Subject: New small quadcopter for next season

Hello,

We supply toys to supermarket and toy-shop chains, who reopen the price every spring. For next year they want a small indoor toy quadcopter with propeller guards, for children of eight and up. It sits at the cheap end of the shelf, so cost counts in every part and every minute on the line. Plan for 200,000 a year.

It must fit our packing tray, 225 mm square and 55 mm deep, with propellers and guards fitted, and weigh no more than 60 g. We will print 3.7 V, 7 W in steady flight and 7 minutes a charge on the box. It should flip on one button and answer our 2.4 GHz handset at 80 m outdoors. The child must be able to tell front from rear in a dim room.

The battery comes out for charging, without tools. It has to suit our USB lead, which charges one 3.7 V lithium polymer cell and ends in a polarised two-way BT2.0 socket.

Children fly into walls. A flat wall met at 1 m/s should not bring anything into the blades. Parents should be able to change propellers and guards with a small screwdriver, and our repair desk should be able to change a motor with simple hand tools. It has to pass EN 71-1 and EN 62115.

We have the usual toy-trade base: electronics assembly, metal pressing and turning, plastics moulding, die casting, wire work, foam and card cutting, printing, and catalogue parts.

Regards,
Product buying

**Design reasoning**

**What the brief asks of each rotor**

I set a mass budget of 47 g. The estimate by groups is: shells and door 19.4, motors 14.1, rotors 5.2, guards 4.2, board 2.4, battery 7.7, small parts 1.9, in all 55 g. I size the loads on 55 g. Each rotor then lifts 0.055 × 9.81 / 4 = 0.13 N in hover. A flip needs about twice that. A wall at 1 m/s brings ½ × 0.055 × 1² = 27.5 mJ.

**1. Large, slow propellers behind a gear stage**

Direct drive saves four gears, pinions, shafts and bushes. But a 7 mm motor could then turn only a small propeller. Ideal hover power rises as diameter falls: at 55 mm instead of 86 mm it is 1.56 times as high, so my estimated 6.5 W would become 10.1 W and break the 7 W limit. The large propeller needs about 1.2 mN m in hover, while the motor gives about 2.5 / 3.09 = 0.8 mN m at its current limit. So it needs a reduction.

One spur pair does it: module 0.3, 34 and 11 teeth, 3.09 to 1, on 6.75 mm centres. Hover is estimated at 6,360 rpm and the limit at 9,300 rpm, so lift at the limit is (9,300 / 6,360)² = 2.1 times the weight. The tooth force is 2.5 mN m / 5.1 mm = 0.5 N. At the pinion's tooth root that is 0.5 / (1.8 × 0.3 × 0.23) = 4 MPa, where acetal stands some 20 MPa in fatigue. Wear at the pinion's 28,700 rpm is to be tested.

**2. Fitting four rotors in the tray**

Rotors stand 95 mm apart, which leaves 9.4 mm between blade tips. Over the guards' end balls the craft is 201 mm square, and it stands 46 mm high. Two propellers turn each way, one hand on each diagonal, to balance torque. The gears reverse the turn, so clockwise propellers have anticlockwise motors.

**3. Guards that face outward only**

A full ring round each propeller would protect every side. With the same cored rail, about 4 mm² in section, the extra 235 mm of rail adds 0.85 g per rotor, or 3.4 g in all. Rings of this size would also overlap, since each is 104 mm across and the rotors stand 95 mm apart. I choose a 93 degree arc on two spokes. Neighbouring guards end nearly level, so a flat wall met squarely touches two balls before any blade.

The guards are PP, which bends where a stiffer plastic would crack. Each spoke is a 1 mm web with two keels up to 3.3 mm deep from its top. Two pegs locate the guard and one screw holds it.

**4. Motor pods as legs, and gear centres in one piece**

Each motor stands upright in a slotted pod that is also the landing leg, so no separate feet are needed and air reaches the can. Four ribs on 6.91 mm grip the 7 mm can, two shoulders carry it, and the upper shell closes 0.15 mm above it.

The rotor's bearing could sit in the upper shell, but then any shift at the seam would go into a mesh with only 0.08 mm of backlash. So motor bore and bush seat are both in the lower shell, formed by the same mould half.

The bush is oil-soaked bronze, 1.5 mm bore and 5 mm long. A hardened 1.46 mm shaft runs in it, and an E-clip below carries the lift into the bush. The lift pushes the bush upward, so only the six crushed ribs of its seat hold it in the frame; their grip is to be tested.

In open wells the gears would turn within reach of a child's fingers. So the upper shell closes over each pair, with only a 6 mm hole in which the propeller's hub turns with 0.4 mm to spare all round. The four covers add about 0.9 g. Their rooms are open below, so the shell still lifts off over the gears.

**5. A battery a child can change**

Seven watts for 7 minutes is 0.82 Wh, or 221 mAh at 3.7 V. Using four fifths of the charge asks for 276 mAh, so I take a 300 mAh cell. At 25C it gives 7.5 A against 4 × 1.4 = 5.6 A at full throttle.

The cell lies crosswise in a bay below the deck. A foam pad on the door presses it up between fences. The door hangs on a steel pin and closes with a moulded snap latch. A screwed door would need a tool. The door folds back through 218 degrees, clear of the opening.

**6. Electronics, leads and lights**

One 26 × 30 mm board lies under the crown. The small slide switch bears 0.3 A, so it works a MOSFET that cuts the whole supply. The controller holds each motor to 1.4 A, with a 2 A resettable fuse behind it.

Motor leads leave the can's lower end, climb between the can and the pod's inboard wall, and run along the arm beside the screw tower. Motor and lamp leads end in keyed plugs, so a motor changes without soldering. Each power lead is laced through a relief hole, so a pull does not reach its pad. A quarter wave at 2.4 GHz is 31 mm, and a wire antenna of about that length runs into one arm. White lamps in front and red behind show which way the craft points.

**Making at 200,000 a year**

- Lower shell, upper shell and door: moulded ABS, 0.9 mm walls. The upper shell is 1.15 mm thick round its crown gate. Pod slots are formed where the mould halves meet. Slides form only the hinge holes, the door's pin bore and the switch window.
- Guards and propellers: moulded PP, with a mould for each propeller hand.
- Gears and pinions: moulded acetal, with the teeth in one mould half.
- Shafts and hinge pin: cut from stainless wire and pointed in a header. Shafts are then hardened and ground.
- Board: four-layer FR4, machine placed. Pad: die-cut foam.
- Bought: motors, bushes, clips, cell, connectors, switch, lamps, and 1.4 mm tapping screws in two lengths.

**Assembly, mostly from above**

1. Press in the bushes and glue in the lamps.
2. Press pinions on motors, and motors into pods.
3. Press gears on shafts, drop them through the bushes into mesh, and clip them.
4. Pass the power socket through the deck, screw down the board and plug in the leads.
5. Lower the upper shell, which carries no wires, and drive four screws from below.
6. Fit the guards. Their screws also close the heads.
7. Fit the propellers, one screw each.
8. Lay in the battery, connect it, fit the door with its pad, and press in the pin.

For a motor change, the propellers, guards and upper shell come off, twelve screws in all. Then the clip comes off, and the rotor and motor lift out.

**Check against the brief**

- Tray: met, 201 × 201 × 46 mm in 225 × 225 × 55 mm.
- Mass, 60 g: to be weighed. The estimate is 55 g, without the changes asked for below. My own 47 g budget is missed.
- 3.7 V: met, with one 3.7 V cell. 7 W: 1.75 A × 3.7 V = 6.5 W for the motors in hover, plus about 0.3 W for logic and lamps; to be tested.
- 7 minutes: 240 mAh at an estimated 2.06 A in play gives 7.0 minutes. No margin is left; to be tested. Hover power rises with mass to the power 1.5, so whatever the changes asked for below add must be saved elsewhere.
- Flip and 80 m range: to be tested.
- Front and rear in dim light: to be tested. The lamps differ in colour but face down, so from above only their glow on the floor shows.
- Charging lead: met for plug and voltage, since the single 3.7 V cell ends in a polarised two-way BT2.0 plug. I have yet to ask you for the lead's charging current, which must suit a 300 mAh cell.
- Tool-free battery change: met as drawn, since latch and plug open by hand. The second catch must keep it so.
- Wall at 1 m/s: missed. I estimate that each ball bears 2.2 N before a spoke reaches the blade. Over at most 5.3 mm, two balls absorb 2 × ½ × 2.2 × 5.3 = 12 mJ of the 27.5 mJ, which is about 0.65 m/s at best. Stiffer spokes would add mass, but they are needed: met corner first, the wall loads one guard alone, which must bear at least 2 × 27.5 / 5.3 = 10.4 N, and more if its spokes rise into the blade before the full 5.3 mm. The spokes' section, and how far it lets them rise toward the blade, has still to be worked out. The added grams count against the 60 g, the 7 W and the 7 minutes.
- Spares: met for propellers and guards, with one screw each. Motor change: to be tested. It needs a tool for the clip, and ribs already crushed once must grip the new can.
- EN 71-1 and EN 62115: missed, because the latch opens on a single movement. The door must open only on two movements made at once, so that a small child cannot easily get at the cell. Where a second catch fits, how far and how hard each must be moved, and that neither frees the door alone, has still to be worked out. All else in the two standards is to be tested.
- Cost: not costed. The gear stage, with two of the eight moulds, is the price of the flight time.

Other weak spots stay open: a chair leg or a finger can enter the 88 mm gap between neighbouring guards, and hair or carpet fluff can still reach the gears through the gap round each hub. Before release I must settle how much farther the guards reach round, and what collar on the hub covers its hole.

The model that follows has none of these changes yet. All of them hold up its release: the latch, the gaps between guards and the open hub holes because a child could be hurt, the spokes because the craft would fail your wall test.

design.py (build123d, millimetres) builds the pieces and their assembly, and ends with product, the parts list, where each made piece names the folder of its shop programs. Its other words: bodies: what moves as one, the first standing still; joins: how the copies of a body hold; joints: a tree, each at 0 in the pose drawn; after: joints that move first; holds_by: the pair that keeps a setting, or hand, or load; lifted: off the floor for this move; flexible: thin and springy; stops: copies that meet at the end of a range; couples: gears, screws, belts and cables; cables: drawn only; order: each copy with the way it comes from, and how far; show: about six seconds of the product at work; comes_out: pulls right out; limbs: a latch, tab or flap that bends as part of its piece; yearly: how many are made in a year; spec: the ratings, loads, sizes and flows of such a product; drives: what moves each axis; balances: it walks, flies, swims or balances; tolerances: datums, sizes and fits that matter, by piece. Part 1 of 2:

FILE: design.py
"""Geared toy quadcopter with propeller guards. The switch faces the rear (-y). Sizes"along" an arm run from the centre outward."""

import functools
import math

from build123d import *


# Layout
ROTOR_SPACING = 95
ROTOR_X = ROTOR_SPACING / math.sqrt(2)  # along the arm
ARMS = {"front right": 45, "front left": 135, "rear left": 225, "rear right": 315}
CLOCKWISE = ("front left", "rear right")  # these carry propeller A
MOTOR_HAND = {arm: "CCW" if arm in CLOCKWISE else "CW" for arm in ARMS}  # the gear stage reverses the turn
BLADE_ANGLES = {"front right": 142, "front left": 35, "rear left": 141, "rear right": 34}

# Gear stage
MODULE, PRESSURE_ANGLE = 0.3, 20
GEAR_TEETH, PINION_TEETH = 34, 11
PROFILE_SHIFT, ADDENDUM, DEDENDUM, BACKLASH = 0.2, 1, 1.35, 0.08
MOTOR_X = ROTOR_X - MODULE * (GEAR_TEETH + PINION_TEETH) / 2
GEAR_Z, GEAR_FACE = 30.3, 1.8
GEAR_RECESS, GEAR_WEB = (1.7, 3.9, 0.9), 1  # radii and depth; the flat floor on which the shaft stops
PINION_Z, PINION_FACE, PINION_LEAD = 29.9, 2.9, 0.4  # the gate's vestige on its underside clears the motor's nose
GEAR_PRESS, PIN_PRESS = 0.05, 0.02  # interference on knurls
PINION_PRESS, PINION_BAND = 0.05, 0.03  # on the motor's plain shaft, and how far the moulded bore may stray either way
STEM_D, STEM_FLATS, STEM_PLAY, STEM_FLAT_Z, STEM_TOP = 3.4, 2.8, 0.06, 36.8, 40.8  # carries the propeller

# Motor, shaft and bush
MOTOR_D, MOTOR_L, MOTOR_SHAFT_D, MOTOR_SHAFT_L, MOTOR_TOP = 7, 20, 1, 5, 28.8
MOTOR_END = MOTOR_TOP - MOTOR_L
BUSH_BORE, BUSH_D, BUSH_L, BUSH_FLANGE, BUSH_CHAMFER = 1.5, 3, 5, (4, 0.5), 0.15
BUSH_Z, BUSH_PRESS, END_FLOAT = 23.7, 0.06, 0.15  # interference on the seat's six ribs; float at each end of the bush
BUSH_TOP = BUSH_Z + BUSH_L
SHAFT_D, SHAFT_L, SHAFT_KNURL, SHAFT_CHAMFER, SHAFT_Z = BUSH_BORE - 0.04, 11, 4, 0.2, 22.4
GROOVE_D, GROOVE_W, CLIP_D, CLIP_T, CLIP_GAP = 1.2, 0.34, 3.2, 0.3, 1.01  # E-clip DIN 6799 1.2
GROOVE_TOP = BUSH_Z - END_FLOAT

# Skin. A row is one rib of half an arm, from its ridge to the seam: ridge x, seam x, seam y, top, belly, fullness of crown and flank
SKIN_ROWS = [
    (0, 14.8, 14.8, 40, 19, 0.7, 0.66),
    (2, 17.2, 12.7, 40, 19, 0.68, 0.66),
    (8, 21, 10.7, 39.7, 19.1, 0.63, 0.66),
    (17, 26, 8.9, 38.8, 19.4, 0.56, 0.66),
    (27, 31, 7.7, 37.4, 20.2, 0.5, 0.66),
    (36, 37, 6.7, 35.6, 21.3, 0.53, 0.69),
    (44, 44, 5.8, 33.9, 22.3, 0.56, 0.72),
    (51, 51, 5.2, 32.5, 23.1, 0.6, 0.73),
    (56, 56, 5.6, 31.9, 23.5, 0.64, 0.73),
    (61, 61, 7.6, 31.5, 23.7, 0.7, 0.72),
    (66, 66.5, 8.8, 31.4, 23.8, 0.74, 0.7),
    (70, 72, 7.7, 31.3, 23.8, 0.74, 0.7),
    (72, 76, 4.4, 31.2, 23.8, 0.72, 0.7),
    (72.5, 77.4, 0, 31.2, 23.8, 0.7, 0.7),
]
BELLY_FULLNESS = (0.5, 0.42)
INNER_EASE = ((0, -0.015), (9, -0.015), (17, 0), (52, 0), (64, 0.1), (73, 0.08))  # along the arm, and how much less full the back is inside, for an even wall
GATE_PAD = ((0, 0.25), (9, 0.25), (17, 0), (73, 0))  # the crown is this much thicker round the gate
SEAM = ((20, 26.5), (62, 28.7))  # radius and height where the seam starts and stops rising
SEAM_GAP, RIM_BAND, RIM_DRAFT = 0.1, 0.5, 3
WALL, RIB = 0.9, 0.9
DRAFT = 1
TAPER = math.tan(math.radians(DRAFT))
SKY = 45  # above both shells

# Openings of the upper shell
VENT_X, VENT_PITCH, VENT_COUNT, VENT_W, VENT_SILL = 27.5, 1.9, 4, 1.1, 29.7
VENT_BACK, VENT_STEP = 6.4, 0.42  # from the arm's middle to the first vent's back, and less for each further one
GEAR_ROOM, PINION_ROOM = (5.9, 32.6), (2.6, 34.2)  # radius and ceiling of the closed room round each
COVER_Z, HUB_HOLE_D = 30.5, 6  # the gears' cover rises out of the back from this height; the propeller's hub turns in the hole
WELL_WALL, LIP_Z = 4.7, MOTOR_TOP + 0.15  # how far the wall round the pinion reaches from the motor's axis, and its lower end, which keeps the motor in its pod
WINDOW_W, WINDOW_H, WINDOW_Z = 5.6, 2.9, 33.2

# Screws, bosses and ribs
SCREW_D, SCREW_L, GUARD_SCREW_L, SCREW_HEAD_D, SCREW_HEAD_H = 1.4, 4, 6, 2.7, 1.16
PILOT_D, CLEAR_D, BOSS_D, TOWER_D, COUNTERBORE_D = 1.1, 1.6, 3, 4.8, 3.1
TOWER_X, TOWER_SEAT = 34, 25.2  # the shell screw's place along the arm, and its head's seat
SEAT_T, SPIGOT = 1, 0.5
TABS, TAB_RISE = ((TOWER_X, 3.6), (47, 3.2)), 1  # along the arm, and inner edge; the leads lie in the slit between tower and tab
BEARING_BOSS_D = 5
NOSE_TOP, NOSE_PILOT = 26, 29.6  # top of the bosses that hold a guard, and end of its screw's pilot in the upper shell
LED_X, LED_SEAT, LED_D, LED_FLANGE, LED_PITCH, LED_LEG = 42, 24.9, 3, 1, 2.54, 4

# Motor pods
FOOT_R, FOOT_ROUND, FOOT_H = 3.8, 2.3, 4.6
POD_R, POD_Z, POD_TOP = 5.15, 6.4, 27.6
POD_X = MOTOR_X - 0.6  # leaves a channel for the leads on the inboard side
SLOT_ANGLES, SLOT_W, SLOT_TOP, SLOT_BACK = (56, 116, 244, 304), 2, 22.8, 4.3
FINGER_R, FINGER_W, FINGER_Z = 5.9, 1.8, 9
FIN_Y, FIN_REACH, FIN_Z = 1.95, 5.1, 10  # two fins on the outboard side, which run out below FIN_Z
COLLAR_TOP, BULKHEAD = BUSH_TOP - BUSH_FLANGE[1], (55.5, 60.5)  # a closed ring round the motor's top, tied to the bearing's boss and to both walls of the arm
CRUSH, CRUSH_ANGLES, CRUSH_LEAD = 0.045, (0, 90, 180, 270), 1  # a side, on the ribs that grip the can along its length
LEAD_ANGLE, LEAD_NOTCH = 152, (1, 27.3)  # where the motor's leads cross the collar: width and floor

# Battery bay and door
BAY_HALF, BAY_REAR, BAY_Z, BAY_CORNER, BAY_ROUND = 19.3, -19.8, 12, 2, 0.6
BAY_FRONT, BAY_ROOF = 18, 20.4
BAY_SIDE = ((BAY_HALF, BAY_REAR), (BAY_HALF - 0.2, -4), (23.4, BAY_FRONT))  # widens toward the front arms
BAY_FLARE, BAY_TOP = ((20.4, -20), (19.6, -4), (24.2, 18.2)), 26  # its side where it meets the arms
RECESS_HALF, RECESS_Y, RECESS_GAP = 14, -16, 1.8
LUG_X, LUG_W, KNUCKLE_W, HINGE_R = 8.3, 4.2, 6.2, 1.5
HINGE_Y, HINGE_Z = BAY_REAR + HINGE_R, BAY_Z + HINGE_R
PIN_D, PIN_L, PIN_CHAMFER, PIN_PLAY = 1.2, 26, 0.15, 0.2
DOOR_T, DOOR_TOP, DOOR_TAIL, DOOR_PLAY = 0.9, BAY_Z - 0.1, -18.7, 0.4
DOOR_REAR, DOOR_SWING = HINGE_Y + 4.6, 218  # it folds right back, until its edges lie on the rear arms
NECK_TOP = 12.6
RIM_X, RIM_T, RIM_SIDE = 16.9, 0.95, ((-2, 15.4), (10, 12.4))  # y and top of the rim that stiffens the door
DOOR_RIB_X, DOOR_RIB_TOP = 7.9, 13.6  # either side of the pad; they leave the cell room to swell
DOOR_VENT_X, DOOR_VENT_SIZE = (10.4, 14.2), (2.4, 20)
LATCH_W, LATCH_HEAD, LATCH_T, LATCH_FOOT, LATCH_SLIT = 22, 7, 1.1, 2.2, 1.2  # width at root and head
LATCH_Y, LATCH_TOP, LATCH_BEND = BAY_FRONT + 0.4, 22, 7
BARB_W, BARB, BARB_Z = 4, 1.1, 20  # the pad draws the barb onto its ledge
FENCE_X, FENCE_L, FENCE_Z, FENCE_PLAY, END_WALL_L = 10.2, 4, 15.7, 0.5, (14, 10)
LEAD_WINDOW = (0, 14.15, 15, 5.5)  # passes the power socket
DECK_WINDOWS = [(12, 0, 9.6, 19.6), (-11.5, 0, 8.6, 19.6), (0, -13.1, 15, 3.6), (0, 5.8, 10, 8), (0, -5.8, 10, 8)]  # let the cell's heat out
CORNER_WINDOWS = [(16.3, 13.6, 6, 4.4), (15.1, -12.9, 3.6, 3)]  # on both sides
SPRUE_D, SPRUE_TOP = 1.8, 31.8  # its stub in the middle of the deck is the board's pilot

# Guard
GUARD_R, RAIL_D, BALL_D, BALL_ANGLE, RAIL_Z = 50.5, 3.3, 4.8, 46.3, 37.8
HUMP, HUMP_HALF = 2.3, 23  # the rail rises between the spokes
RAIL_WALL, GROOVE_ANGLE, BALL_CORE = 0.7, 42, (2.8, 1.1)  # rail and balls are cored from below; the core's diameter, and its end over the ball's middle
SPOKE_ANGLE, SPOKE_T, WEB_R = 28.7, 1, 13.5
SPOKE_EDGE = ((0, 2.8), (12, 3.2), (24, 3.4), (37, 2.9), (GUARD_R, 1.5))  # radius, half width
SPOKE_SLOT, SPOKE_HOLE = ((17.2, 2.15), (26, 2.2), (34, 1.2)), (39, 1.3)
GUARD_SEAT = 23.6
SPOKE_RISE = ((10, GUARD_SEAT), (15, 25.1), (25, 29.8), (35, 34.3), (42, 36.7), (48, RAIL_Z + SPOKE_T / 2))  # radius, top
KEEL_DEPTH, KEEL_W = ((7, 3.1), (13, 3.3), (19, 3.3), (27, 3), (35, 2.6), (43, 2.2), (49.4, 1.8)), (0.92, 0.78)  # radius and depth under the top; width at root and edge
ROOT_T, ROOT_SEAT, ROOT_R, BRACE_R, BRACE_DEPTH = 3.2, 1.7, 2.4, 12.2, 2.8  # the boss round the screw, its floor under the sunk head, and the ribs that tie the keels to it
GUARD_SCREW, GUARD_PEG, PEG_D, PEG_L, PEG_PLAY = 7.5, (2.4, 3.3), 2.4, 2.2, 0.06  # from the rotor's axis

# Propeller. A row is one section: radius, leading edge y and z, trailing edge y and z, camber, thickness
BLADE_ROWS = [
    (0, -4.6, 43.2, 4.6, 43.2, 0.2, 1.2),
    (5, -4.6, 43.7, 6.4, 41.6, 0.6, 1.1),
    (11, -4.6, 43.9, 10.2, 38.8, 1.1, 0.9),
    (20, -4.6, 43.9, 8.7, 39.4, 1, 0.85),
    (32, -4.5, 43.9, 6.8, 40.3, 0.8, 0.85),
    (44, -4.4, 43.8, 5.1, 40.9, 0.6, 0.85),
]
BLADE_R, BLADE_LEAD, BLADE_EDGE = 42.8, 4.1, 0.55
BLADE_TRAIL = ((3.8, 4.1), (10.8, 9.6), (BLADE_R, 4.8))
TIP_ROUND = (4.5, 1.2)  # at the leading and the trailing edge
HUB_D, HUB_Z, HUB_TOP, RECESS_D, HUB_SEAT = 5.3, GEAR_Z + GEAR_FACE + 0.1, 46, 3, 41.8

# Flight board and what it carries
BOARD_W, BOARD_L, BOARD_T, BOARD_Z, BOARD_CORNER = 26, 30, 0.6, 30.6, 2
BOARD_SCREWS, BOARD_RESTS, REST_D, CENTRE_HOLE = [(10.5, 12.5), (-10.5, -12.5)], [(-10.5, 12.5), (10.5, -12.5)], 1.8, 2
BOARD_TOP = BOARD_Z + BOARD_T
SOCKET_X, SOCKET_PITCH, SOCKET_BACK, SOCKET_WALL = 10.2, 1.2, 2, 0.4  # their plugs are pressed in from above
ARM_SOCKET_Y, ARM_SOCKET = 8, (4.2, 4.5, 1.55)  # for the motor: Molex Pico-EZmate 78171
LAMP_SOCKET_Y, LAMP_SOCKET = 2.7, (4.2, 4.3, 1.4)  # JST ACH
SWITCH_Y, SWITCH_SIZE, SWITCH_TRAVEL = -13.8, (9.2, 4.4, 3.8), 2.5
LEVER_SIZE = (2.5, 3.3, 2.4)
SWITCH_PINS, SWITCH_LEGS, SWITCH_HOLES = [(-2, 1), (0, 1), (2, 1)], [(-4.4, 0.6), (4.4, 0.6)], (0.9, 1.2)
POWER_PADS, WIRE_HOLE, ANTENNA_PAD, ANTENNA_HOLE = [(-7.2, 13.4), (7.2, 11.4)], 1, (4.2, 13.4), 0.5
RELIEF_HOLES, RELIEF_D = [(0, 13.4), (0, 11.4)], 1.3  # each power lead is laced through one, so that no pull reaches its pad

# Battery
CELL_L, CELL_W, CELL_T, CELL_BOARD, CELL_BOARD_T = 31.5, 20, 6, 4.5, 3.6
CELL_X, CELL_Z, CELL_ROOM = 0.5, BAY_ROOF - CELL_T, 33  # takes the longest pack of this size
FOAM_SIZE, FOAM_ROUND = (14, 16, 3.5), 2
POWER_AT, POWER_SOCKET, POWER_PITCH, PLUG_GRIP = (-7.5, 14.2, DOOR_TOP + 2.1), (7, 5.2, 4), 2, 5
MOTOR_WIRE, LED_WIRE, POWER_WIRE = 0.7, 0.5, 1.2  # AWG 28, 32 and 22
POWER_LOOP = (-15.5, 16.1, 3.6)  # slack in the bay: x, z and radius

LOW = (Align.CENTER, Align.CENTER, Align.MIN)
HIGH = (Align.CENTER, Align.CENTER, Align.MAX)


def polar(radius, angle):
    return radius * math.cos(math.radians(angle)), radius * math.sin(math.radians(angle))


def between(rows, x):
    """The value at x on the straight lines through rows of (x, value)."""
    (x0, v0), (x1, v1) = next((a, b) for a, b in zip(rows, rows[1:]) if b[0] >= x or b == rows[-1])
    return v0 + (v1 - v0) * (x - x0) / (x1 - x0)


def turned(profile, x=0, y=0):
    """A round boss or hole about the vertical through x, y, from its (radius, z) corners."""
    with BuildPart() as solid:
        with BuildSketch(Plane.XZ):
            with BuildLine():
                Polyline((0, profile[0][1]), *profile, (0, profile[-1][1]), close=True)
            make_face()
        revolve()
    return solid.part.moved(Location((x, y, 0), 77))


def drafted(x, y, width, length, root, tip, draft=DRAFT):
    """A rib or pocket, width by length at the height root, that narrows toward the height tip."""
    with BuildPart() as solid:
        with BuildSketch(Plane.XY.offset(root)):
            with Locations((x, y)):
                Rectangle(width, length)
        extrude(amount=abs(tip - root), dir=(0, 0, math.copysign(1, tip - root)), taper=draft)
    return solid.part


def seam_z(radius):
    (r0, z0), (r1, z1) = SEAM
    return z0 + (z1 - z0) * (min(radius, r1) - r0) / (r1 - r0)


def beyond_seam(side, gap=0):
    """All that lies above (1) or below (-1) the seam."""
    far = 200
    with BuildPart() as space:
        with BuildSketch(Plane.XZ):
            with BuildLine():
                Polyline(*[(r, seam_z(max(r, 10)) + gap) for r in (0, 10, SEAM[1][0], far)], (far, side * far), (0, side * far), close=True)
            make_face()
        revolve()
    return space.part.moved(Location((0, 0, 0), 23))


def faired(rows, ghosts, steps=3):
    """Rows at finer steps on a cubic spline through the given ones, each with its slope; ghosts(rows) adds one row before and one after."""
    poles = rows
    for _ in range(40):
        g = ghosts(poles)
        poles = [tuple(b + v - (a + 4 * b + c) / 6 for v, a, b, c in zip(row, *g[k:k + 3])) for k, row in enumerate(rows)]
    g, fine = ghosts(poles), []
    for i in range(steps * (len(rows) - 1) + 1):
        k = min(i // steps, len(rows) - 2)
        t = i / steps - k
        blend = lambda *weights: [sum(w * v for w, v in zip(weights, column)) for column in zip(*g[k:k + 4])]
        row = blend((1 - t) ** 3 / 6, t ** 3 / 2 - t * t + 2 / 3, (-t ** 3 + t * t + t) / 2 + 1 / 6, t ** 3 / 6)
        fine.append((row, blend(-(1 - t) ** 2, 3 * t * t - 4 * t, -3 * t * t + 2 * t + 1, t * t)))
    return fine


@functools.cache
def skin_ribs():
    """The skin's rows, mirrored at the waist and at the tip; each rib ends with the seam's outward normal."""
    mirrored = lambda r: [(r[1][0], r[1][2], r[1][1], *r[1][3:]), *r, (*r[-2][:2], -r[-2][2], *r[-2][3:])]
    return [(*row, Vector(-way[2], way[1]).normalized()) for row, way in faired(SKIN_ROWS, mirrored)]


def arm_half_width(x):
    a, b = next((a, b) for a, b in zip(skin_ribs(), skin_ribs()[1:]) if b[1] >= x)
    return a[2] + (b[2] - a[2]) * (x - a[1]) / (b[1] - a[1])


@functools.cache
def skin(side, inset=0):
    """The solid back (1) or belly (-1) of the airframe, which runs on past the seam: half an arm lofted through its ribs, mirrored and repeated."""
    base, lean, sections = (24 if side > 0 else 32), math.tan(math.radians(RIM_DRAFT)), []
    for ridge_x, x, y, top, belly, crown, flank, normal in skin_ribs():
        ease, pad = (between(rows, ridge_x) if inset else 0 for rows in (INNER_EASE, GATE_PAD))
        crown, flank = (crown - ease, flank - ease) if side > 0 else BELLY_FULLNESS
        ridge = Vector(ridge_x, 0, (top - pad if side > 0 else belly) - side * inset)
        rim = Vector(x, y, seam_z(math.hypot(x, y))) - normal * inset
        out = Vector(rim.X - ridge.X, rim.Y)
        rise = Vector(0, 0, side) - out.normalized() * lean
        band = rim + rise * RIM_BAND
        dome = Edge.make_bezier(ridge, ridge + out * crown, band + rise * flank * abs(ridge.Z - band.Z), band)
        sections.append(Wire([dome, Edge.make_line(band, rim - rise * abs(rim.Z - base))]))
    half = Shell.make_loft(sections).faces()
    faces = [face.rotate(Axis.Z, angle) for face in [*half, *(f.mirror(Plane.XZ) for f in half)] for angle in ARMS.values()]
    outline = [e for face in faces for e in face.edges() if abs((e @ 0.5).Z - base) < 1e-4]
    solid = Solid(Shell([*faces, Face(Wire(outline))]))
    return solid.fix()


def on_arms(*features):
    """Features of the arm that points along x, on all four arms."""
    return [feature.rotate(Axis.Z, angle) for feature in features for angle in ARMS.values()]


def gear_cover(base, more=0, lean=TAPER):
    """The two round rooms over gear and pinion, from base to their ceilings; with more, the outside of their cover."""
    return [turned([(r + more, base), (r + more - (top + more - base) * lean, top + more)], x) for x, (r, top) in ((ROTOR_X, GEAR_ROOM), (MOTOR_X, PINION_ROOM))]


def roof_z(x):
    """The underside of the upper shell's ridge, at x along an arm."""
    return min(skin_ribs(), key=lambda rib: abs(rib[0] - x))[3] - WALL


def screw_boss(x, z, end):
    """A boss that hangs from the roof down to z, with lead-ins; its pilot hole cores it up to end."""
    r, pilot = BOSS_D / 2, PILOT_D / 2
    with BuildPart() as boss:
        add(turned([(r - 0.25, z), (r, z + 0.25), (r + (SKY - z) * TAPER / 1.5, SKY)], x))
        add(turned([(pilot + 0.2, z), (pilot + 0.03, z + 0.2), (pilot + 0.03 - (end - z) * TAPER * 0.55, end)], x), mode=Mode.SUBTRACT)
    return boss.part


@functools.cache
def upper_hollow():
    """The room under the upper shell, with the way for the switch's lever, less its bosses and the wells round the pinions."""
    with BuildPart() as well_wall:
        add(gear_cover(LIP_Z, WALL, -TAPER))
        add(drafted(MOTOR_X, 0, 2 * WELL_WALL, 20, SKY, LIP_Z - 1), mode=Mode.INTERSECT)
    lever_tip = SWITCH_Y - SWITCH_SIZE[1] / 2 - LEVER_SIZE[1]
    with BuildPart() as hollow:
        add(skin(1, WALL))
        add(drafted(0, lever_tip + 0.85, WINDOW_W - 0.3, 2, SEAM[0][1] + 2, WINDOW_Z - WINDOW_H / 2 + 0.3, 0.6))
        add(on_arms(well_wall.part), mode=Mode.SUBTRACT)
        add(beyond_seam(-1, SEAM_GAP))
        add(on_arms(screw_boss(TOWER_X, TOWER_SEAT + SEAT_T, roof_z(TOWER_X)), screw_boss(ROTOR_X + GUARD_SCREW, GUARD_SEAT + SEAT_T, NOSE_PILOT)), mode=Mode.SUBTRACT)
    return hollow.part


@functools.cache
def upper_openings():
    """The gears' rooms, open below so that the shell lifts off over them, the holes for the propellers' hubs, and the vents."""
    hub_hole = turned([(HUB_HOLE_D / 2, GEAR_ROOM[1] - 0.2), (HUB_HOLE_D / 2 + 0.03, GEAR_ROOM[1] + WALL + 0.6)], ROTOR_X)
    vents = []
    for k in range(VENT_COUNT):
        with BuildPart() as vent:  # a notch from above, round at its back and its sill
            with BuildSketch(Plane.XY.offset(VENT_SILL - 0.5)):
                SlotOverall(5, VENT_W - 0.05, rotation=90)
            extrude(amount=7, taper=-0.5)
            with BuildSketch(Plane.XZ):
                with Locations((0, VENT_SILL + 5)):
                    SlotOverall(10, VENT_W + 0.2, rotation=90)
            extrude(amount=2.8, both=True, mode=Mode.INTERSECT)
        right = vent.part.moved(Location((VENT_X + k * VENT_PITCH, VENT_BACK - k * VENT_STEP + 2.5, 0)))
        vents += [right, right.mirror(Plane.XZ)]
    return on_arms(*gear_cover(MOTOR_TOP), hub_hole, *vents)


def switch_window(length=8):
    """The opening for the switch's lever, drafted toward the rear."""
    with BuildPart() as window:
        with BuildSketch(Plane.XZ.offset(BOARD_L / 2 + 1)):
            with Locations((0, WINDOW_Z)):
                RectangleRounded(WINDOW_W, WINDOW_H, 0.3)
        extrude(amount=length, taper=-DRAFT)
    return window.part


def make_upper_shell():
    with BuildPart() as shell:
        add(skin(1))
        add(upper_hollow(), mode=Mode.SUBTRACT)
        add(on_arms(*gear_cover(COVER_Z, WALL)))
        add([*upper_openings(), switch_window()], mode=Mode.SUBTRACT)
    return shell.part


def bay_outline(z, side, corner=BAY_CORNER):
    """The bay's outline at z; side gives its right edge by three points from rear to front."""
    with BuildSketch(Plane.XY.offset(z)) as outline:
        with BuildLine():
            mirror(ThreePointArc(*side), Plane.YZ)
            Line(side[0], (-side[0][0], side[0][1]))
            Line(side[2], (-side[2][0], side[2][1]))
        make_face()
        fillet(outline.vertices(), corner)
    return outline.sketch


def bay_block():
    """The outside of the battery bay, with the hinge's recess and its two lugs."""
    with BuildPart() as bay:
        loft([bay_outline(BAY_Z, BAY_SIDE), bay_outline(BAY_TOP, BAY_FLARE)], ruled=True)
        with BuildSketch(Plane.YZ):  # rounds the rear edge
            with Locations((BAY_REAR + BAY_ROUND, BAY_Z + BAY_ROUND)):
                Rectangle(2 * BAY_ROUND, 2 * BAY_ROUND, align=Align.MAX)
                Circle(BAY_ROUND - 0.02, mode=Mode.SUBTRACT)
        extrude(amount=30, both=True, mode=Mode.SUBTRACT)
        inner, outer = LUG_X - LUG_W / 2, LUG_X + LUG_W / 2
        for x, width in ((0, 2 * inner), *((s * (outer + RECESS_HALF) / 2, RECESS_HALF - outer) for s in (1, -1))):
            add(drafted(x, RECESS_Y - 4, width, 8, BAY_Z - 1, BAY_TOP + 1, 0.6), mode=Mode.SUBTRACT)
    return bay.part


def pod_body(inset, top):
    """The round body of a pod on its foot, outside or, with inset, inside."""
    with BuildPart() as body:
        with BuildSketch(Plane.XZ.shift_origin((MOTOR_X, 0, 0))) as profile:
            Polygon((0, inset), (FOOT_R - inset, inset), (FOOT_R + 0.15 - inset, FOOT_H + inset / 2), (0, FOOT_H + inset / 2), align=None)
            fillet(profile.vertices().group_by(Axis.Y)[0].sort_by(Axis.X)[-1], FOOT_ROUND - inset)
        revolve(axis=Axis((MOTOR_X, 0, 0), (0, 0, 1)))
        for x, r, z in ((MOTOR_X, FOOT_R + 0.15, FOOT_H + inset / 2), (POD_X, POD_R, POD_Z + inset / 2), (POD_X, POD_R + 0.3, top)):
            with BuildSketch(Plane.XY.offset(z)):
                with Locations((x, 0)):
                    Circle(r - inset)
        loft(ruled=True)
    return body.part


def pod():
    """A motor's pod with its two side fingers and two fins."""
    top, tip = GUARD_SEAT + 1, MOTOR_X + FIN_REACH
    with BuildPart() as fin:
        with BuildSketch(Plane.XZ):
            Polygon((tip - 2, POD_Z + 0.3), (tip - 1.3, POD_Z + 0.3), (tip, FIN_Z), (tip + 0.2, top), (tip - 2, top), align=None)
        extrude(amount=POD_R, both=True)
        add(drafted(tip, FIN_Y, 6, RIB + 0.3, top, POD_Z, 0.6), mode=Mode.INTERSECT)
    with BuildPart() as leg:
        add(pod_body(0, POD_TOP))
        add(drafted(POD_X + 0.3, 0, FINGER_W + 0.4, 2 * FINGER_R + 0.4, POD_TOP - 0.3, FINGER_Z, 0.7))
        add([fin.part, fin.part.mirror(Plane.XZ)])
    return leg.part


def slot_steel(reach, *levels):
    """A blade at each of a pod's slots, between the face on which the mould's halves meet and the radius reach. A level is a height and a width."""
    with BuildPart() as blade:
        for z, width in levels:
            back = SLOT_BACK + (z - FOOT_H) * TAPER * 0.55
            with BuildSketch(Plane.XY.offset(z)):
                with Locations(((back + reach) / 2, 0)):
                    Rectangle(abs(reach - back), width)
        loft(ruled=True)
    return [blade.part.moved(Location((POD_X, 0, 0), angle)) for angle in SLOT_ANGLES]


def crush_rib(crest, bottom, halves, lead, depth):
    """A rib in a bore about z, whose crest stands upright at that radius, with a lead-in at the collar's top. halves: the crest's half width below and above."""
    with BuildPart() as rib:
        for radius, half, z in ((crest, halves[0], bottom), (crest, halves[1], COLLAR_TOP - lead), (crest + 0.45 * lead, halves[1] * 0.7, COLLAR_TOP)):
            with BuildSketch(Plane.XY.offset(z)):
                Polygon((radius, -half), (radius + depth, -half - depth / 4), (radius + depth, half + depth / 4), (radius, half), align=None)
        loft(ruled=True)
    return rib.part


def pod_bore():
    """The inside of a pod: four ribs that grip the can, two shoulders that carry it, the slots' sills, and two notches for the leads."""
    top, grip = SEAM[1][1] + 0.5, MOTOR_D / 2 - CRUSH
    with BuildPart() as bore:
        add(pod_body(WALL, top))
        with Locations(*[Location((POD_X, 0, 0), angle) for angle in SLOT_ANGLES]):
            add(drafted(SLOT_BACK, 0, 2 * WALL, SLOT_W + 1.4, FOOT_H - 0.4, POD_Z), mode=Mode.SUBTRACT)
        add(slot_steel(SLOT_BACK - 0.6, (POD_Z, SLOT_W + 0.4), (top, SLOT_W + 0.85)))
        with Locations(*[Location((MOTOR_X, 0, 0), s * LEAD_ANGLE) for s in (1, -1)]):
            add(drafted(POD_R + 0.5, 0, 2.4, LEAD_NOTCH[0], top, LEAD_NOTCH[1]))
        with Locations(*[Location((MOTOR_X, 0, 0), angle) for angle in CRUSH_ANGLES]):
            add(crush_rib(grip, FOOT_H, (0.28, 0.06), CRUSH_LEAD, 2), mode=Mode.SUBTRACT)
        add([drafted(MOTOR_X + s * (grip + 0.5), 0, 2.4, 1.2, 0, MOTOR_END) for s in (1, -1)], mode=Mode.SUBTRACT)
    return bore.part


def peg_places():
    return [(ROTOR_X + GUARD_PEG[0], s * GUARD_PEG[1]) for s in (1, -1)]


@functools.cache
def lower_outside():
    """Belly, bay, pods and the three seats of each guard as one solid."""
    seat = lambda d, x, y: turned([(d / 2 - 0.2, GUARD_SEAT), (d / 2, GUARD_SEAT + 0.2), (d / 2 + 0.05, POD_TOP + 0.4)], x, y)
    seats = [seat(TOWER_D, ROTOR_X + GUARD_SCREW, 0), *(seat(PEG_D + 2 * WALL, *place) for place in peg_places())]
    with BuildPart() as outside:
        add(skin(-1))
        add(bay_block())
        add(on_arms(pod(), *seats))
    return outside.part


def locating_tabs(x, inner):
    """Two ribs on the arm's walls, whose ends rise into the upper shell."""
    y, z = arm_half_width(x + RIB / 2) - WALL - 0.2, seam_z(x)
    with BuildPart() as tabs:
        with BuildSketch(Plane.YZ.offset(x)):
            Polygon((inner, BAY_ROOF), (y + 2, BAY_ROOF), (y + 2, z - 0.2), (y, z - 0.2), (y - 0.05, z + TAB_RISE - 0.4), (y - 0.35, z + TAB_RISE), (inner + 0.3, z + TAB_RISE), align=None)
            mirror(about=Plane.YZ)
        extrude(amount=RIB, both=True)
        add(drafted(x, 0, RIB + 0.15, 40, BAY_ROOF, SKY, 0.7), mode=Mode.INTERSECT)
    return tabs.part


def bay_room(*levels):
    """The room inside the bay's walls between two levels; each is a height, how far the walls have flared there, and an inset for draft."""
    with BuildPart() as room:
        sections = []
        for z, flare, lean in levels:
            x0, x1, x2 = (low[0] + (high[0] - low[0]) * flare - WALL - lean for low, high in zip(BAY_SIDE, BAY_FLARE))
            sections.append(bay_outline(z, ((x0 - 0.35, RECESS_Y + WALL + lean), (x1, BAY_SIDE[1][1]), (x2 - 0.35, BAY_FRONT - WALL - lean)), BAY_CORNER - WALL))
        loft(sections, ruled=True)
    return room.part


@functools.cache
def lower_hollow():
    """The room above the lower shell, less its deck, posts, towers, collars, bosses and tabs."""
    post = lambda d, top, x, y=0: turned([(d / 2 + (top - BAY_ROOF) * TAPER / 1.5, BAY_ROOF), (d / 2, top)], x, y)
    with BuildPart() as fittings:
        add(post(TOWER_D, TOWER_SEAT + SEAT_T + SPIGOT, TOWER_X))
        add([locating_tabs(*tab) for tab in TABS])
        add(post(LED_D + 2 * WALL, LED_SEAT, LED_X))
        add(post(2 * POD_R + 0.6, COLLAR_TOP, POD_X))
        add(drafted(sum(BULKHEAD) / 2, 0, BULKHEAD[1] - BULKHEAD[0], 18, BAY_ROOF, COLLAR_TOP))
        add(post(BEARING_BOSS_D, COLLAR_TOP, ROTOR_X))
        add([post(PEG_D + 2 * WALL, NOSE_TOP, *place) for place in peg_places()])
        add(post(TOWER_D - 0.1, NOSE_TOP, ROTOR_X + GUARD_SCREW))
        add(drafted(ROTOR_X + GUARD_SCREW / 2, 0, 4, RIB + 0.1, GUARD_SEAT, NOSE_TOP))
    posts = [post(SPRUE_D, SPRUE_TOP, 0), *(post(BOSS_D, BOARD_Z, *place) for place in BOARD_SCREWS), *(post(REST_D, BOARD_Z, *place) for place in BOARD_RESTS)]
    with BuildPart() as hollow:
        add(skin(-1, WALL))
        with Locations((0, 0, BAY_ROOF + WALL)):
            Box(120, 120, 10, align=HIGH, mode=Mode.SUBTRACT)
        add(bay_room((BAY_ROOF + WALL, 0.7, 0.1), (BAY_TOP + 0.3, 1, 0)))
        add(beyond_seam(1))
        add([*on_arms(*fittings.part.solids()), *posts], mode=Mode.SUBTRACT)
    return hollow.part


def bush_seat():
    """A bore with a lead-in and six ribs, which the bush crushes."""
    r = BUSH_D / 2 + 0.07
    with BuildPart() as seat:
        add(turned([(r, GUARD_SEAT), (r + 0.05, COLLAR_TOP - 0.2), (r + 0.2, COLLAR_TOP)], ROTOR_X))
        with Locations((ROTOR_X, 0)), PolarLocations(0, 6, 30):
            add(crush_rib((BUSH_D - BUSH_PRESS) / 2, GUARD_SEAT - 0.2, (0.2, 0.15), 0.6, 0.5), mode=Mode.SUBTRACT)
    return seat.part


@functools.cache
def lower_openings_above():
    """What is open to the top: motor bores, bush seats, spigot seats, the guards' sockets, the board's pilots, the latch's notch and the cored lugs."""
    spigot = lambda x, z, depth: turned([(BOSS_D / 2 + 0.05, z + SEAT_T), (BOSS_D / 2 + 0.15, z + SEAT_T + depth)], x)
    spigots = [spigot(TOWER_X, TOWER_SEAT, SPIGOT), spigot(ROTOR_X + GUARD_SCREW, GUARD_SEAT, SEAM[1][1] - GUARD_SEAT - SEAT_T)]
    sockets = [turned([((PEG_D + PEG_PLAY) / 2, GUARD_SEAT), ((PEG_D + PEG_PLAY) / 2 + 0.025, NOSE_TOP)], *place) for place in peg_places()]
    led = turned([(LED_D / 2 + 0.05, BAY_ROOF), (LED_D / 2 + 0.1, LED_SEAT - 0.2), (LED_D / 2 + 0.2, LED_SEAT)], LED_X)
    pilots = [turned([(PILOT_D / 2 - 0.03, BOARD_Z - SCREW_L), (PILOT_D / 2 + 0.02, BOARD_Z - 0.2), (PILOT_D / 2 + 0.2, BOARD_Z)], *place) for place in BOARD_SCREWS]
    notch = drafted(0, BAY_FRONT - 0.4, BARB_W + 1.2, 1.9, BAY_TOP, BARB_Z, 0.6)
    cores = [drafted(s * x, HINGE_Y + 0.85, w, 3.1, BAY_TOP, HINGE_Z + 1.7, 0.6) for s in (1, -1) for x, w in ((LUG_X, LUG_W - 2 * WALL + 0.3), ((RECESS_HALF + BAY_HALF) / 2, 3.8))]
    return [*on_arms(pod_bore(), bush_seat(), led, *spigots, *sockets), *pilots, notch, *cores]


def fence(length):
    """A wall that hangs from the deck, with its face and lead-in toward -x."""
    with BuildPart() as wall:
        add(drafted(RIB / 2, 0, RIB + 0.05, length, BAY_ROOF, FENCE_Z, 0.6))
        chamfer(wall.faces().sort_by(Axis.Z)[0].edges().sort_by(Axis.X)[0], 0.4)
    return wall.part


def fences():
    """What keeps the battery in place. Fences and braced end walls are all flat toward the cell; two ribs hold the power socket down, and its leads run between them."""
    left, right = CELL_X - CELL_ROOM / 2, CELL_X + CELL_ROOM / 2
    walls = [fence(FENCE_L).moved(Location((sx * FENCE_X, sy * (CELL_W / 2 + FENCE_PLAY), 0), 90 * sy)) for sx in (1, -1) for sy in (1, -1)]
    walls += [fence(END_WALL_L[0]).moved(Location((left, 0, 0), 180)), fence(END_WALL_L[1]).moved(Location((right, 0, 0)))]
    braces = [(left - 1.9, s * END_WALL_L[0] / 4, 2.6, RIB + 0.05) for s in (1, -1)] + [(right + 1.5, -2, 1.8, 5.8)]
    keepers = [(POWER_AT[0] - 2, POWER_AT[1] + s * 2.4, RIB + 0.05, 1.5) for s in (1, -1)]
    return walls + [drafted(*rib, BAY_ROOF, POWER_AT[2] + POWER_SOCKET[2] / 2 + 0.05, 0.6) for rib in braces + keepers]


@functools.cache
def lower_openings_below():
    """What is open to the underside: the bay with its fences and windows, the pods' slots, screw holes and the cored posts."""
    with BuildPart() as bay:
        add(bay_room((BAY_Z, 0, 0), (BAY_ROOF, 0, 0.1)))
        add(fences(), mode=Mode.SUBTRACT)
        add([drafted(*window, BAY_ROOF - 0.5, BAY_ROOF + WALL) for window in (LEAD_WINDOW, *DECK_WINDOWS, *((s * x, *rest) for x, *rest in CORNER_WINDOWS for s in (1, -1)))])
        add(drafted(0, RECESS_Y, 2 * LUG_X - LUG_W - 0.4, 3, BAY_Z, BAY_Z + RECESS_GAP))
        add([turned([(PILOT_D / 2 + 0.15, BAY_ROOF), (PILOT_D / 2 + 0.08, BOARD_Z - SCREW_L)], *place) for place in BOARD_SCREWS])
    tower = turned([(COUNTERBORE_D / 2 + (TOWER_SEAT - BAY_ROOF) * TAPER / 1.5, BAY_ROOF - 0.5), (COUNTERBORE_D / 2, TOWER_SEAT), (CLEAR_D / 2, TOWER_SEAT), (CLEAR_D / 2, TOWER_SEAT + SEAT_T)], TOWER_X)
    nose = turned([(CLEAR_D / 2 + 0.02, GUARD_SEAT), (CLEAR_D / 2, GUARD_SEAT + SEAT_T)], ROTOR_X + GUARD_SCREW)
    slots = slot_steel(POD_R + 0.8, (FOOT_H, SLOT_W + 0.36), (SLOT_TOP, SLOT_W))
    return [*on_arms(tower, nose, *slots), bay.part]


def hinge_holes():
    """The pin's way through the bay's corners and lugs, from the right and from the left."""
    start = LUG_X - LUG_W / 2 - 0.5
    with BuildPart() as hole:
        with BuildSketch(Plane.YZ.offset(start)):
            with Locations((HINGE_Y, HINGE_Z)):
                Circle((PIN_D + PIN_PLAY) / 2)
        extrude(amount=BAY_HALF + 2 - start, taper=-0.5)
    return [hole.part, hole.part.mirror(Plane.YZ)]


def make_lower_shell():
    with BuildPart() as shell:
        add(lower_outside())
        add(lower_hollow(), mode=Mode.SUBTRACT)
        add(lower_openings_above(), mode=Mode.SUBTRACT)
        add(lower_openings_below(), mode=Mode.SUBTRACT)
        add(hinge_holes(), mode=Mode.SUBTRACT)
    return shell.part


def barb_shadow():
    """The slot between the latch's two legs, up to the barb."""
    length = LATCH_FOOT + 3
    return drafted(0, LATCH_Y - LATCH_FOOT + length / 2, BARB_W + 0.3, length, DOOR_TOP - DOOR_T, BARB_Z, 0.6)


def door_rim():
    """The rim along the door's rear and sides, which stands inside the bay."""
    (y0, high), (y1, low) = RIM_SIDE
    with BuildPart() as rim:
        add(drafted(0, DOOR_REAR + RIM_T / 2 + 0.1, 2 * RIM_X, RIM_T + 0.1, DOOR_TOP, high, 0.7))
        add([drafted(s * RIM_X, (DOOR_REAR + 0.05 + y1) / 2, RIM_T, y1 - DOOR_REAR - 0.05, DOOR_TOP, high, 0.7) for s in (1, -1)])
        with BuildSketch(Plane.YZ):
            Polygon((y0, high), (y1, low), (y1, high), align=None)
        extrude(amount=BAY_HALF, both=True, mode=Mode.SUBTRACT)
    return rim.part


def latch():
    """The tapered tongue, which springs together with its foot, with nail lip and barb."""
    lean, underside, back = (LATCH_TOP - DOOR_TOP) * TAPER, DOOR_TOP - DOOR_T, LATCH_Y + LATCH_T
    with BuildPart() as tongue:
        with BuildSketch(Plane.YZ) as side:
            Polygon((LATCH_Y - 1.5, underside), (back, underside), (back, DOOR_TOP), (back + lean, LATCH_TOP - LATCH_T), (back + 1, LATCH_TOP - LATCH_T), (back + 1, LATCH_TOP),
                    (LATCH_Y + lean, LATCH_TOP), (LATCH_Y, DOOR_TOP), (LATCH_Y - 1.5, DOOR_TOP), align=None)
            fillet(side.vertices().filter_by(lambda v: abs(v.X - LATCH_Y) + abs(v.Y - DOOR_TOP) < 0.01), 0.3)
        extrude(amount=LATCH_W, both=True)
        with BuildSketch(Plane.XZ):
            half = [(LATCH_W / 2, underside), (LATCH_W / 2, DOOR_TOP + 1), (LATCH_HEAD / 2, LATCH_TOP - LATCH_T), (LATCH_HEAD / 2, LATCH_TOP)]
            Polygon(*half, *[(-x, z) for x, z in half[::-1]], align=None)
        extrude(amount=30, both=True, mode=Mode.INTERSECT)
        with BuildSketch(Plane.YZ):  # barb with its lead-in
            Polygon((LATCH_Y - BARB, BARB_Z), (LATCH_Y + 0.5, BARB_Z), (LATCH_Y + 0.5, LATCH_TOP), (LATCH_Y + lean, LATCH_TOP), (LATCH_Y - BARB, BARB_Z + 0.5), align=None)
        extrude(amount=BARB_W / 2, both=True)
    return tongue.part


def make_battery_door():
    underside = DOOR_TOP - DOOR_T
    inner, outer = LUG_X - LUG_W / 2 - DOOR_PLAY, LUG_X + LUG_W / 2 + DOOR_PLAY
    from_rear = (Align.CENTER, Align.MIN, Align.MIN)
    with BuildPart() as door:
        extrude(bay_outline(DOOR_TOP, ((BAY_HALF, DOOR_TAIL), *BAY_SIDE[1:])), amount=DOOR_T, dir=(0, 0, -1))
        fillet(door.faces().sort_by(Axis.Z)[0].edges(), 0.5)
        for x0, x1 in ((inner, outer), (RECESS_HALF - DOOR_PLAY, BAY_HALF + 1)):  # notches pass the lugs and the bay's corners
            with Locations(*[(s * (x0 + x1) / 2, BAY_REAR, underside) for s in (1, -1)]):
                Box(x1 - x0, DOOR_REAR - BAY_REAR, DOOR_T, align=from_rear, mode=Mode.SUBTRACT)
        with Locations((0, DOOR_TAIL, DOOR_TOP)):  # neck
            Box(2 * inner, DOOR_REAR + 0.5 - DOOR_TAIL, NECK_TOP - DOOR_TOP, align=from_rear)
        add(door_rim())
        add([drafted(s * DOOR_RIB_X, (DOOR_REAR + 0.5 + RIM_SIDE[1][0]) / 2, RIM_T, RIM_SIDE[1][0] - DOOR_REAR - 0.5, DOOR_TOP, DOOR_RIB_TOP) for s in (1, -1)])
        with Locations((0, DOOR_REAR + 0.5, DOOR_TOP)):  # carries the neck on between the ribs
            Box(2 * DOOR_RIB_X, 4.2, NECK_TOP - DOOR_TOP, align=from_rear)
        with BuildSketch(Plane.YZ):  # knuckle
            with Locations((HINGE_Y, HINGE_Z)):
                Circle(HINGE_R)
            Polygon((HINGE_Y, DOOR_TOP), (DOOR_REAR + 0.5, DOOR_TOP), (DOOR_REAR + 0.5, HINGE_Z), (HINGE_Y, HINGE_Z), align=None)
            with Locations((HINGE_Y, HINGE_Z)):
                Circle((PIN_D - PIN_PRESS) / 2, mode=Mode.SUBTRACT)
        extrude(amount=KNUCKLE_W / 2, both=True)
        with BuildSketch(Plane.XY.offset(underside)):
            with Locations(*[(s * x, 0) for x in DOOR_VENT_X for s in (1, -1)]):
                SlotOverall(DOOR_VENT_SIZE[1], DOOR_VENT_SIZE[0], rotation=90)
            with Locations(*[(s * (LATCH_W + LATCH_SLIT) / 2, LATCH_Y) for s in (1, -1)]):  # free the latch's foot
                SlotOverall(2 * LATCH_FOOT, LATCH_SLIT, rotation=90)
        extrude(amount=DOOR_T, mode=Mode.SUBTRACT)
        add(latch())
        add(barb_shadow(), mode=Mode.SUBTRACT)
    return door.part


def rail_z(y):
    return RAIL_Z + HUMP * math.cos(math.pi / 2 * min(abs(y) / HUMP_HALF, 1)) ** 2


def dish(top, bottom):
    """The bowl in which the spokes lie, between two depths under their upper face."""
    far = 120
    with BuildPart() as bowl:
        with BuildSketch(Plane.XZ):
            with BuildLine():
                for drop in (top, bottom):
                    points = [(r, z - drop) for r, z in SPOKE_RISE]
                    Line((0, points[0][1]), points[0])
                    Spline(*points, tangents=((1, 0), (1, 0)))
                    Line(points[-1], (far, points[-1][1]))
                for r, z in ((0, SPOKE_RISE[0][1]), (far, SPOKE_RISE[-1][1])):
                    Line((r, z - top), (r, z - bottom))
            make_face()
        revolve()
    return bowl.part.rotate(Axis.Z, 180)


def keel():
    """The rib under one edge of the spoke that points along x."""
    edge = Edge.make_spline([Vector(p) for p in SPOKE_EDGE])
    rise = Edge.make_spline([Vector(p) for p in SPOKE_RISE], [(1, 0, 0), (1, 0, 0)])
    halves, tops = ([tuple(curve @ (k / 40))[:2] for k in range(41)] for curve in (edge, rise))
    first, last, (root, tip) = KEEL_DEPTH[0][0], KEEL_DEPTH[-1][0], KEEL_W
    with BuildPart() as rib:
        for k in range(21):
            x = first + (last - first) * k / 20
            y = between(halves, x) - root / 2 - 0.08
            top = between(tops, max(math.hypot(x, y), SPOKE_RISE[0][0]))
            high, low = top - SPOKE_T / 2 - 0.2, top - between(KEEL_DEPTH, x)
            with BuildSketch(Plane.YZ.offset(x)):
                Polygon((y - tip / 2, low), (y + tip / 2, low), (y + root / 2, high), (y - root / 2, high), align=None)
        loft()
    return rib.part

def braces():
    """Ribs under the web: one from the screw's boss to each outer keel, and one across all four keels."""
    root, reach = KEEL_W[0], SPOKE_ANGLE + 12
    x, y = polar(BRACE_R, reach)
    with BuildPart() as ribs:
        with BuildSketch(Plane.XY.offset(GUARD_SEAT - ROOT_T - 1)):
            SlotArc(Edge.make_three_point_arc((x, -y), (BRACE_R, 0), (x, y)), root)
            for s in (1, -1):
                SlotCenterPoint(((GUARD_SCREW + x) / 2, s * y / 2), (x, s * y), root - 0.05)
        extrude(amount=6)
        add(dish(SPOKE_T / 2 + 0.1, BRACE_DEPTH), mode=Mode.INTERSECT)
    return ribs.part


def guard_cores():
    """The groove under the rail, and the pocket under each ball."""
    r, (d, end) = RAIL_D / 2 - RAIL_WALL, BALL_CORE
    with BuildPart() as groove:
        for k in range(-9, 10):
            angle = GROOVE_ANGLE * k / 9
            x, y = polar(GUARD_R, angle)
            with BuildSketch(Plane((x, y, rail_z(y)), x_dir=(*polar(1, angle), 0), z_dir=(*polar(1, angle - 90), 0))):
                with BuildLine():
                    Polyline((-r, 0), (-r - 0.1, -RAIL_D), (r + 0.1, -RAIL_D), (r, 0))
                    ThreePointArc((r, 0), (0, r - 0.03), (-r, 0))
                make_face()
        loft()
    pocket = [(d / 2 + 0.05, RAIL_Z - BALL_D), (d / 2 - 0.02, RAIL_Z + end - 0.5), (d / 2 - 0.5, RAIL_Z + end)]
    return [groove.part, *(turned(pocket, *polar(GUARD_R, s * BALL_ANGLE)) for s in (1, -1))]


def make_guard():
    with BuildSketch() as spoke:
        with BuildLine():
            edge = Spline(*SPOKE_EDGE)
            mirror(edge, Plane.XZ)
            for r, half in (SPOKE_EDGE[0], SPOKE_EDGE[-1]):
                Line((r, half), (r, -half))
        make_face()
        with BuildLine():
            side = ThreePointArc(*SPOKE_SLOT)
            mirror(side, Plane.XZ)
            for (r, half), way in ((SPOKE_SLOT[0], -1), (SPOKE_SLOT[-1], 1)):
                ThreePointArc((r, half), (r + way * half * 0.95, 0), (r, -half))
        make_face(mode=Mode.SUBTRACT)
        with Locations((SPOKE_HOLE[0], 0)):
            Circle(SPOKE_HOLE[1] / 2, mode=Mode.SUBTRACT)
    pegs = [(GUARD_PEG[0], s * GUARD_PEG[1]) for s in (1, -1)]
    rib, underside = keel(), GUARD_SEAT - SPOKE_T
    with BuildPart() as guard:
        with BuildSketch(Plane.XY.offset(GUARD_SEAT - 5)) as plan:
            Circle(WEB_R)
            Polygon((0, 0), polar(2 * WEB_R, -SPOKE_ANGLE), polar(2 * WEB_R, SPOKE_ANGLE), align=None, mode=Mode.INTERSECT)
            with PolarLocations(0, 2, -SPOKE_ANGLE, 4 * SPOKE_ANGLE):
                add(spoke.sketch)
            with PolarLocations(GUARD_R - 0.6, 2, -SPOKE_ANGLE, 4 * SPOKE_ANGLE):  # flare into the rail
                Rectangle(1.4, 6.6)
            corners = lambda v: abs(math.hypot(v.X, v.Y) - WEB_R) < 0.01 or abs(math.hypot(v.X, v.Y) - GUARD_R + 1.3) < 0.06
            fillet(plan.vertices().filter_by(corners), 1.2)
            with Locations((GUARD_PEG[0], 0)):
                Rectangle(10, 20, align=(Align.MAX, Align.CENTER), mode=Mode.SUBTRACT)
            with Locations(*pegs):
                Circle(PEG_D / 2 + 0.4)
        extrude(amount=25)
        add(dish(0, SPOKE_T), mode=Mode.INTERSECT)
        add([side.rotate(Axis.Z, s * SPOKE_ANGLE) for side in (rib, rib.mirror(Plane.XZ)) for s in (1, -1)])
        add([turned([(PEG_D / 2, underside + 0.2), (PEG_D / 2 - 0.02, GUARD_SEAT + PEG_L - 0.3), (PEG_D / 2 - 0.3, GUARD_SEAT + PEG_L)], *peg) for peg in pegs])
        add(turned([(ROOT_R - 0.1, GUARD_SEAT - ROOT_T), (ROOT_R, underside + 0.3)], GUARD_SCREW))
        add(braces())
        with BuildLine():
            spots = [polar(GUARD_R, BALL_ANGLE * k / 10) for k in range(-10, 11)]
            rail = Spline(*[(x, y, rail_z(y)) for x, y in spots])
        with BuildSketch(Plane(rail @ 0, x_dir=(0, 0, 1), z_dir=rail % 0)):
            Circle(RAIL_D / 2)
        sweep(path=rail)
        with Locations(rail @ 0, rail @ 1):
            Sphere(BALL_D / 2)
        add(guard_cores(), mode=Mode.SUBTRACT)
        with Locations((GUARD_SCREW, 0, GUARD_SEAT)):
            Hole(CLEAR_D / 2, 2 * ROOT_T)
        add(turned([(COUNTERBORE_D / 2, GUARD_SEAT - ROOT_T - 0.5), (COUNTERBORE_D / 2 - 0.05, GUARD_SEAT - ROOT_SEAT)], GUARD_SCREW), mode=Mode.SUBTRACT)
    return guard.part


def blade_stations():
    """The sections of both blades, from tip to tip."""
    rows = [(-x, -y1, z1, -y0, z0, camber, t) for x, y0, z0, y1, z1, camber, t in BLADE_ROWS[:0:-1]] + BLADE_ROWS
    onward = lambda a, b: tuple(2 * u - v for u, v in zip(a, b))
    return [row for row, _ in faired(rows, lambda r: [onward(r[0], r[1]), *r, onward(r[-1], r[-2])])]


def make_propeller_a():
    with BuildPart() as propeller:
        for x, y0, z0, y1, z1, camber, t in blade_stations():
            with BuildSketch(Plane.YZ.offset(x)):
                with BuildLine():
                    for s in (1, -1):
                        Bezier((y0, z0 + s * BLADE_EDGE / 2), ((y0 + y1) / 2, (z0 + z1) / 2 + 2 * camber + s * (t - BLADE_EDGE / 2)), (y1, z1 + s * BLADE_EDGE / 2))
                    for y, z in ((y0, z0), (y1, z1)):
                        Line((y, z - BLADE_EDGE / 2), (y, z + BLADE_EDGE / 2))
                make_face()
        loft()
        with BuildSketch(Plane.XY.offset(HUB_Z)) as plan:
            blade = [(BLADE_R - 1.2, 0.3 - BLADE_LEAD), BLADE_TRAIL[2], BLADE_TRAIL[1], BLADE_TRAIL[0]]
            Polygon(*blade, *[(-x, -y) for x, y in blade], align=None)
            for (x, y), radius in zip(blade, (*TIP_ROUND, 1.5, 3)):
                fillet(plan.vertices().filter_by(lambda v: math.hypot(abs(v.X) - x, v.Y * math.copysign(1, v.X) - y) < 0.01), radius)
        extrude(amount=HUB_TOP - HUB_Z, dir=(0, 0, 1), mode=Mode.INTERSECT)
        r, waist = HUB_D / 2, BLADE_ROWS[0][2]
        with BuildSketch(Plane.XZ) as hub:
            with BuildLine():
                Polyline((r + 0.7, waist + 0.3), (r, waist - 0.9), (r - 0.1, HUB_Z), (0, HUB_Z), (0, HUB_TOP), (r - 0.1, HUB_TOP), (r - 0.05, HUB_TOP - 1))
                TangentArc((r - 0.05, HUB_TOP - 1), (r + 0.7, waist + 0.3), tangent=(0.05, -1))
            make_face()
            fillet(hub.vertices().group_by(Axis.Y)[-1].sort_by(Axis.X)[-1], 0.4)
        revolve()
        add(hub_recess(), mode=Mode.SUBTRACT)
        add(stem(STEM_PLAY), mode=Mode.SUBTRACT)
        add(turned([(STEM_D / 2 + 0.35, HUB_Z), (STEM_D / 2, HUB_Z + 0.4)]), mode=Mode.SUBTRACT)
    return propeller.part


def hub_recess():
    """The screw's recess and hole in a propeller's hub."""
    return turned([(CLEAR_D / 2, STEM_TOP), (CLEAR_D / 2, HUB_SEAT), (RECESS_D / 2 - 0.05, HUB_SEAT), (RECESS_D / 2, HUB_TOP - 0.2), (RECESS_D / 2 + 0.2, HUB_TOP)])


def make_propeller_b():
    with BuildPart() as propeller:
        add(make_propeller_a())
        mirror(about=Plane.XZ, mode=Mode.REPLACE)
    return propeller.part


def stem(play=0):
    """The gear's stem, whose two flats drive the propeller; with play, the hub's socket."""
    root, r = GEAR_Z + GEAR_FACE, STEM_D / 2 + play
    with BuildPart() as post:
        add(turned([(r + 0.04, root), (r - 0.04, STEM_TOP - 0.25), (r - 0.25, STEM_TOP)]))
        add([drafted(0, s * (STEM_FLATS / 2 + play + 1), 5, 2.06, STEM_TOP, STEM_FLAT_Z + 4 * play, 0.6) for s in (1, -1)], mode=Mode.SUBTRACT)
    return post.part


def spur_outline(teeth, shift, z):
    """Involute teeth, the first on +x."""
    pitch, alpha = MODULE * teeth / 2, math.radians(PRESSURE_ANGLE)
    base, tip, root = pitch * math.cos(alpha), pitch + MODULE * (ADDENDUM + shift), pitch - MODULE * (DEDENDUM - shift)
    involute = lambda a: math.tan(a) - a
    thickness = MODULE * (math.pi / 2 + 2 * shift * math.tan(alpha)) - BACKLASH / 2
    half = lambda r: math.degrees(thickness / (2 * pitch) + involute(alpha) - involute(math.acos(min(base / r, 1))))
    start = max(base, root + 0.1)
    with BuildSketch(Plane.XY.offset(z)) as outline:
        with BuildLine():
            for k in range(teeth):
                at = k * 360 / teeth
                for s in (1, -1):
                    Line(polar(root, at + s * half(start)), polar(start, at + s * half(start)))
                    ThreePointArc(*[polar(r, at + s * half(r)) for r in (start, (start + tip) / 2, tip)])
                Line(polar(tip, at - half(tip)), polar(tip, at + half(tip)))
                Line(polar(root, at + half(start)), polar(root, at + 360 / teeth - half(start)))
        make_face()
    return outline.sketch


def gear_hollows():
    """The gear's bore for the shaft's knurl, and the recess between hub and rim."""
    r, (hub, rim, depth) = (SHAFT_D - GEAR_PRESS) / 2, GEAR_RECESS
    with BuildPart() as recess:
        with BuildSketch(Plane.XZ) as profile:
            Polygon((hub, GEAR_Z), (rim, GEAR_Z), (rim - 0.05, GEAR_Z + depth), (hub + 0.05, GEAR_Z + depth), align=None)
            fillet(profile.vertices().group_by(Axis.Y)[-1], 0.3)
        revolve()
    mouth = BUSH_TOP + END_FLOAT
    return [turned([(r + 0.3, mouth), (r, mouth + 0.3), (r, SHAFT_Z + SHAFT_L)]), recess.part]


def make_rotor_gear():
    with BuildPart() as gear:
        extrude(spur_outline(GEAR_TEETH, -PROFILE_SHIFT, GEAR_Z), amount=GEAR_FACE)
        add(stem())
        add(turned([(GEAR_RECESS[0] - 0.1, BUSH_TOP + END_FLOAT), (GEAR_RECESS[0], GEAR_Z)]))  # thrust face
        add(gear_hollows(), mode=Mode.SUBTRACT)
        add(turned([(PILOT_D / 2, SHAFT_Z + SHAFT_L + GEAR_WEB), (PILOT_D / 2, STEM_TOP - 0.15), (PILOT_D / 2 + 0.15, STEM_TOP)]), mode=Mode.SUBTRACT)
    return gear.part


def pinion_bore():
    r = (MOTOR_SHAFT_D - PINION_PRESS) / 2
    return turned([(r + 0.15, PINION_Z), (r, PINION_Z + 0.3), (r, PINION_Z + PINION_FACE)])


def make_pinion():
    tip, top = MODULE * (PINION_TEETH / 2 + ADDENDUM + PROFILE_SHIFT), PINION_Z + PINION_FACE
    with BuildPart() as pinion:
        extrude(spur_outline(PINION_TEETH, PROFILE_SHIFT, PINION_Z), amount=PINION_FACE)
        add(turned([(tip + 1, PINION_Z), (tip + 1, top - PINION_LEAD - 1), (tip - PINION_LEAD, top)]), mode=Mode.INTERSECT)  # leads the gear's teeth in
        add(pinion_bore(), mode=Mode.SUBTRACT)
    return pinion.part


def make_rotor_shaft():
    with BuildPart() as shaft:  # its plain end goes through the bush; the knurl stays in the gear
        Cylinder(SHAFT_D / 2, SHAFT_L, align=LOW)
        chamfer(shaft.edges().filter_by(GeomType.CIRCLE), SHAFT_CHAMFER)
        with BuildSketch(Plane.XY.offset(GROOVE_TOP - SHAFT_Z)):
            Circle(SHAFT_D)
            Circle(GROOVE_D / 2, mode=Mode.SUBTRACT)
        extrude(amount=-GROOVE_W, mode=Mode.SUBTRACT)
    return shaft.part


def make_rotor_clip():
    with BuildPart() as clip:  # open toward -x
        with BuildSketch():
            Circle(CLIP_D / 2)
            Circle(GROOVE_D / 2, mode=Mode.SUBTRACT)
            Polygon((0, CLIP_GAP / 2), (-0.5, CLIP_GAP / 2), (-CLIP_D / 2, 1.1), (-CLIP_D / 2, -1.1), (-0.5, -CLIP_GAP / 2), (0, -CLIP_GAP / 2), align=None, mode=Mode.SUBTRACT)
            with Locations(polar(0.7, 62), polar(0.7, -62)):
                Circle(0.4, mode=Mode.SUBTRACT)
        extrude(amount=-CLIP_T)
    return clip.part


def make_bush():
    with BuildPart() as bush:
        Cylinder(BUSH_D / 2, BUSH_L, align=LOW)
        chamfer(bush.edges().sort_by(Axis.Z)[0], BUSH_CHAMFER)
        with Locations((0, 0, BUSH_L)):
            Cylinder(BUSH_FLANGE[0] / 2, BUSH_FLANGE[1], align=HIGH)
        Hole(BUSH_BORE / 2)
        chamfer(bush.edges().filter_by(GeomType.CIRCLE).sort_by(SortBy.RADIUS)[:2].sort_by(Axis.Z)[-1], BUSH_CHAMFER)
    return bush.part


def make_battery_pad():
    with BuildPart() as pad:
        with BuildSketch():
            RectangleRounded(*FOAM_SIZE[:2], FOAM_ROUND)
        extrude(amount=FOAM_SIZE[2])
    return pad.part


def socket_place(arm, y):
    """Where one of an arm's sockets stands on the board; its leads leave over the nearer side edge."""
    sx, sy = (math.copysign(1, v) for v in polar(1, ARMS[arm]))
    return Location((sx * SOCKET_X, sy * y, BOARD_TOP), 90 * sx)
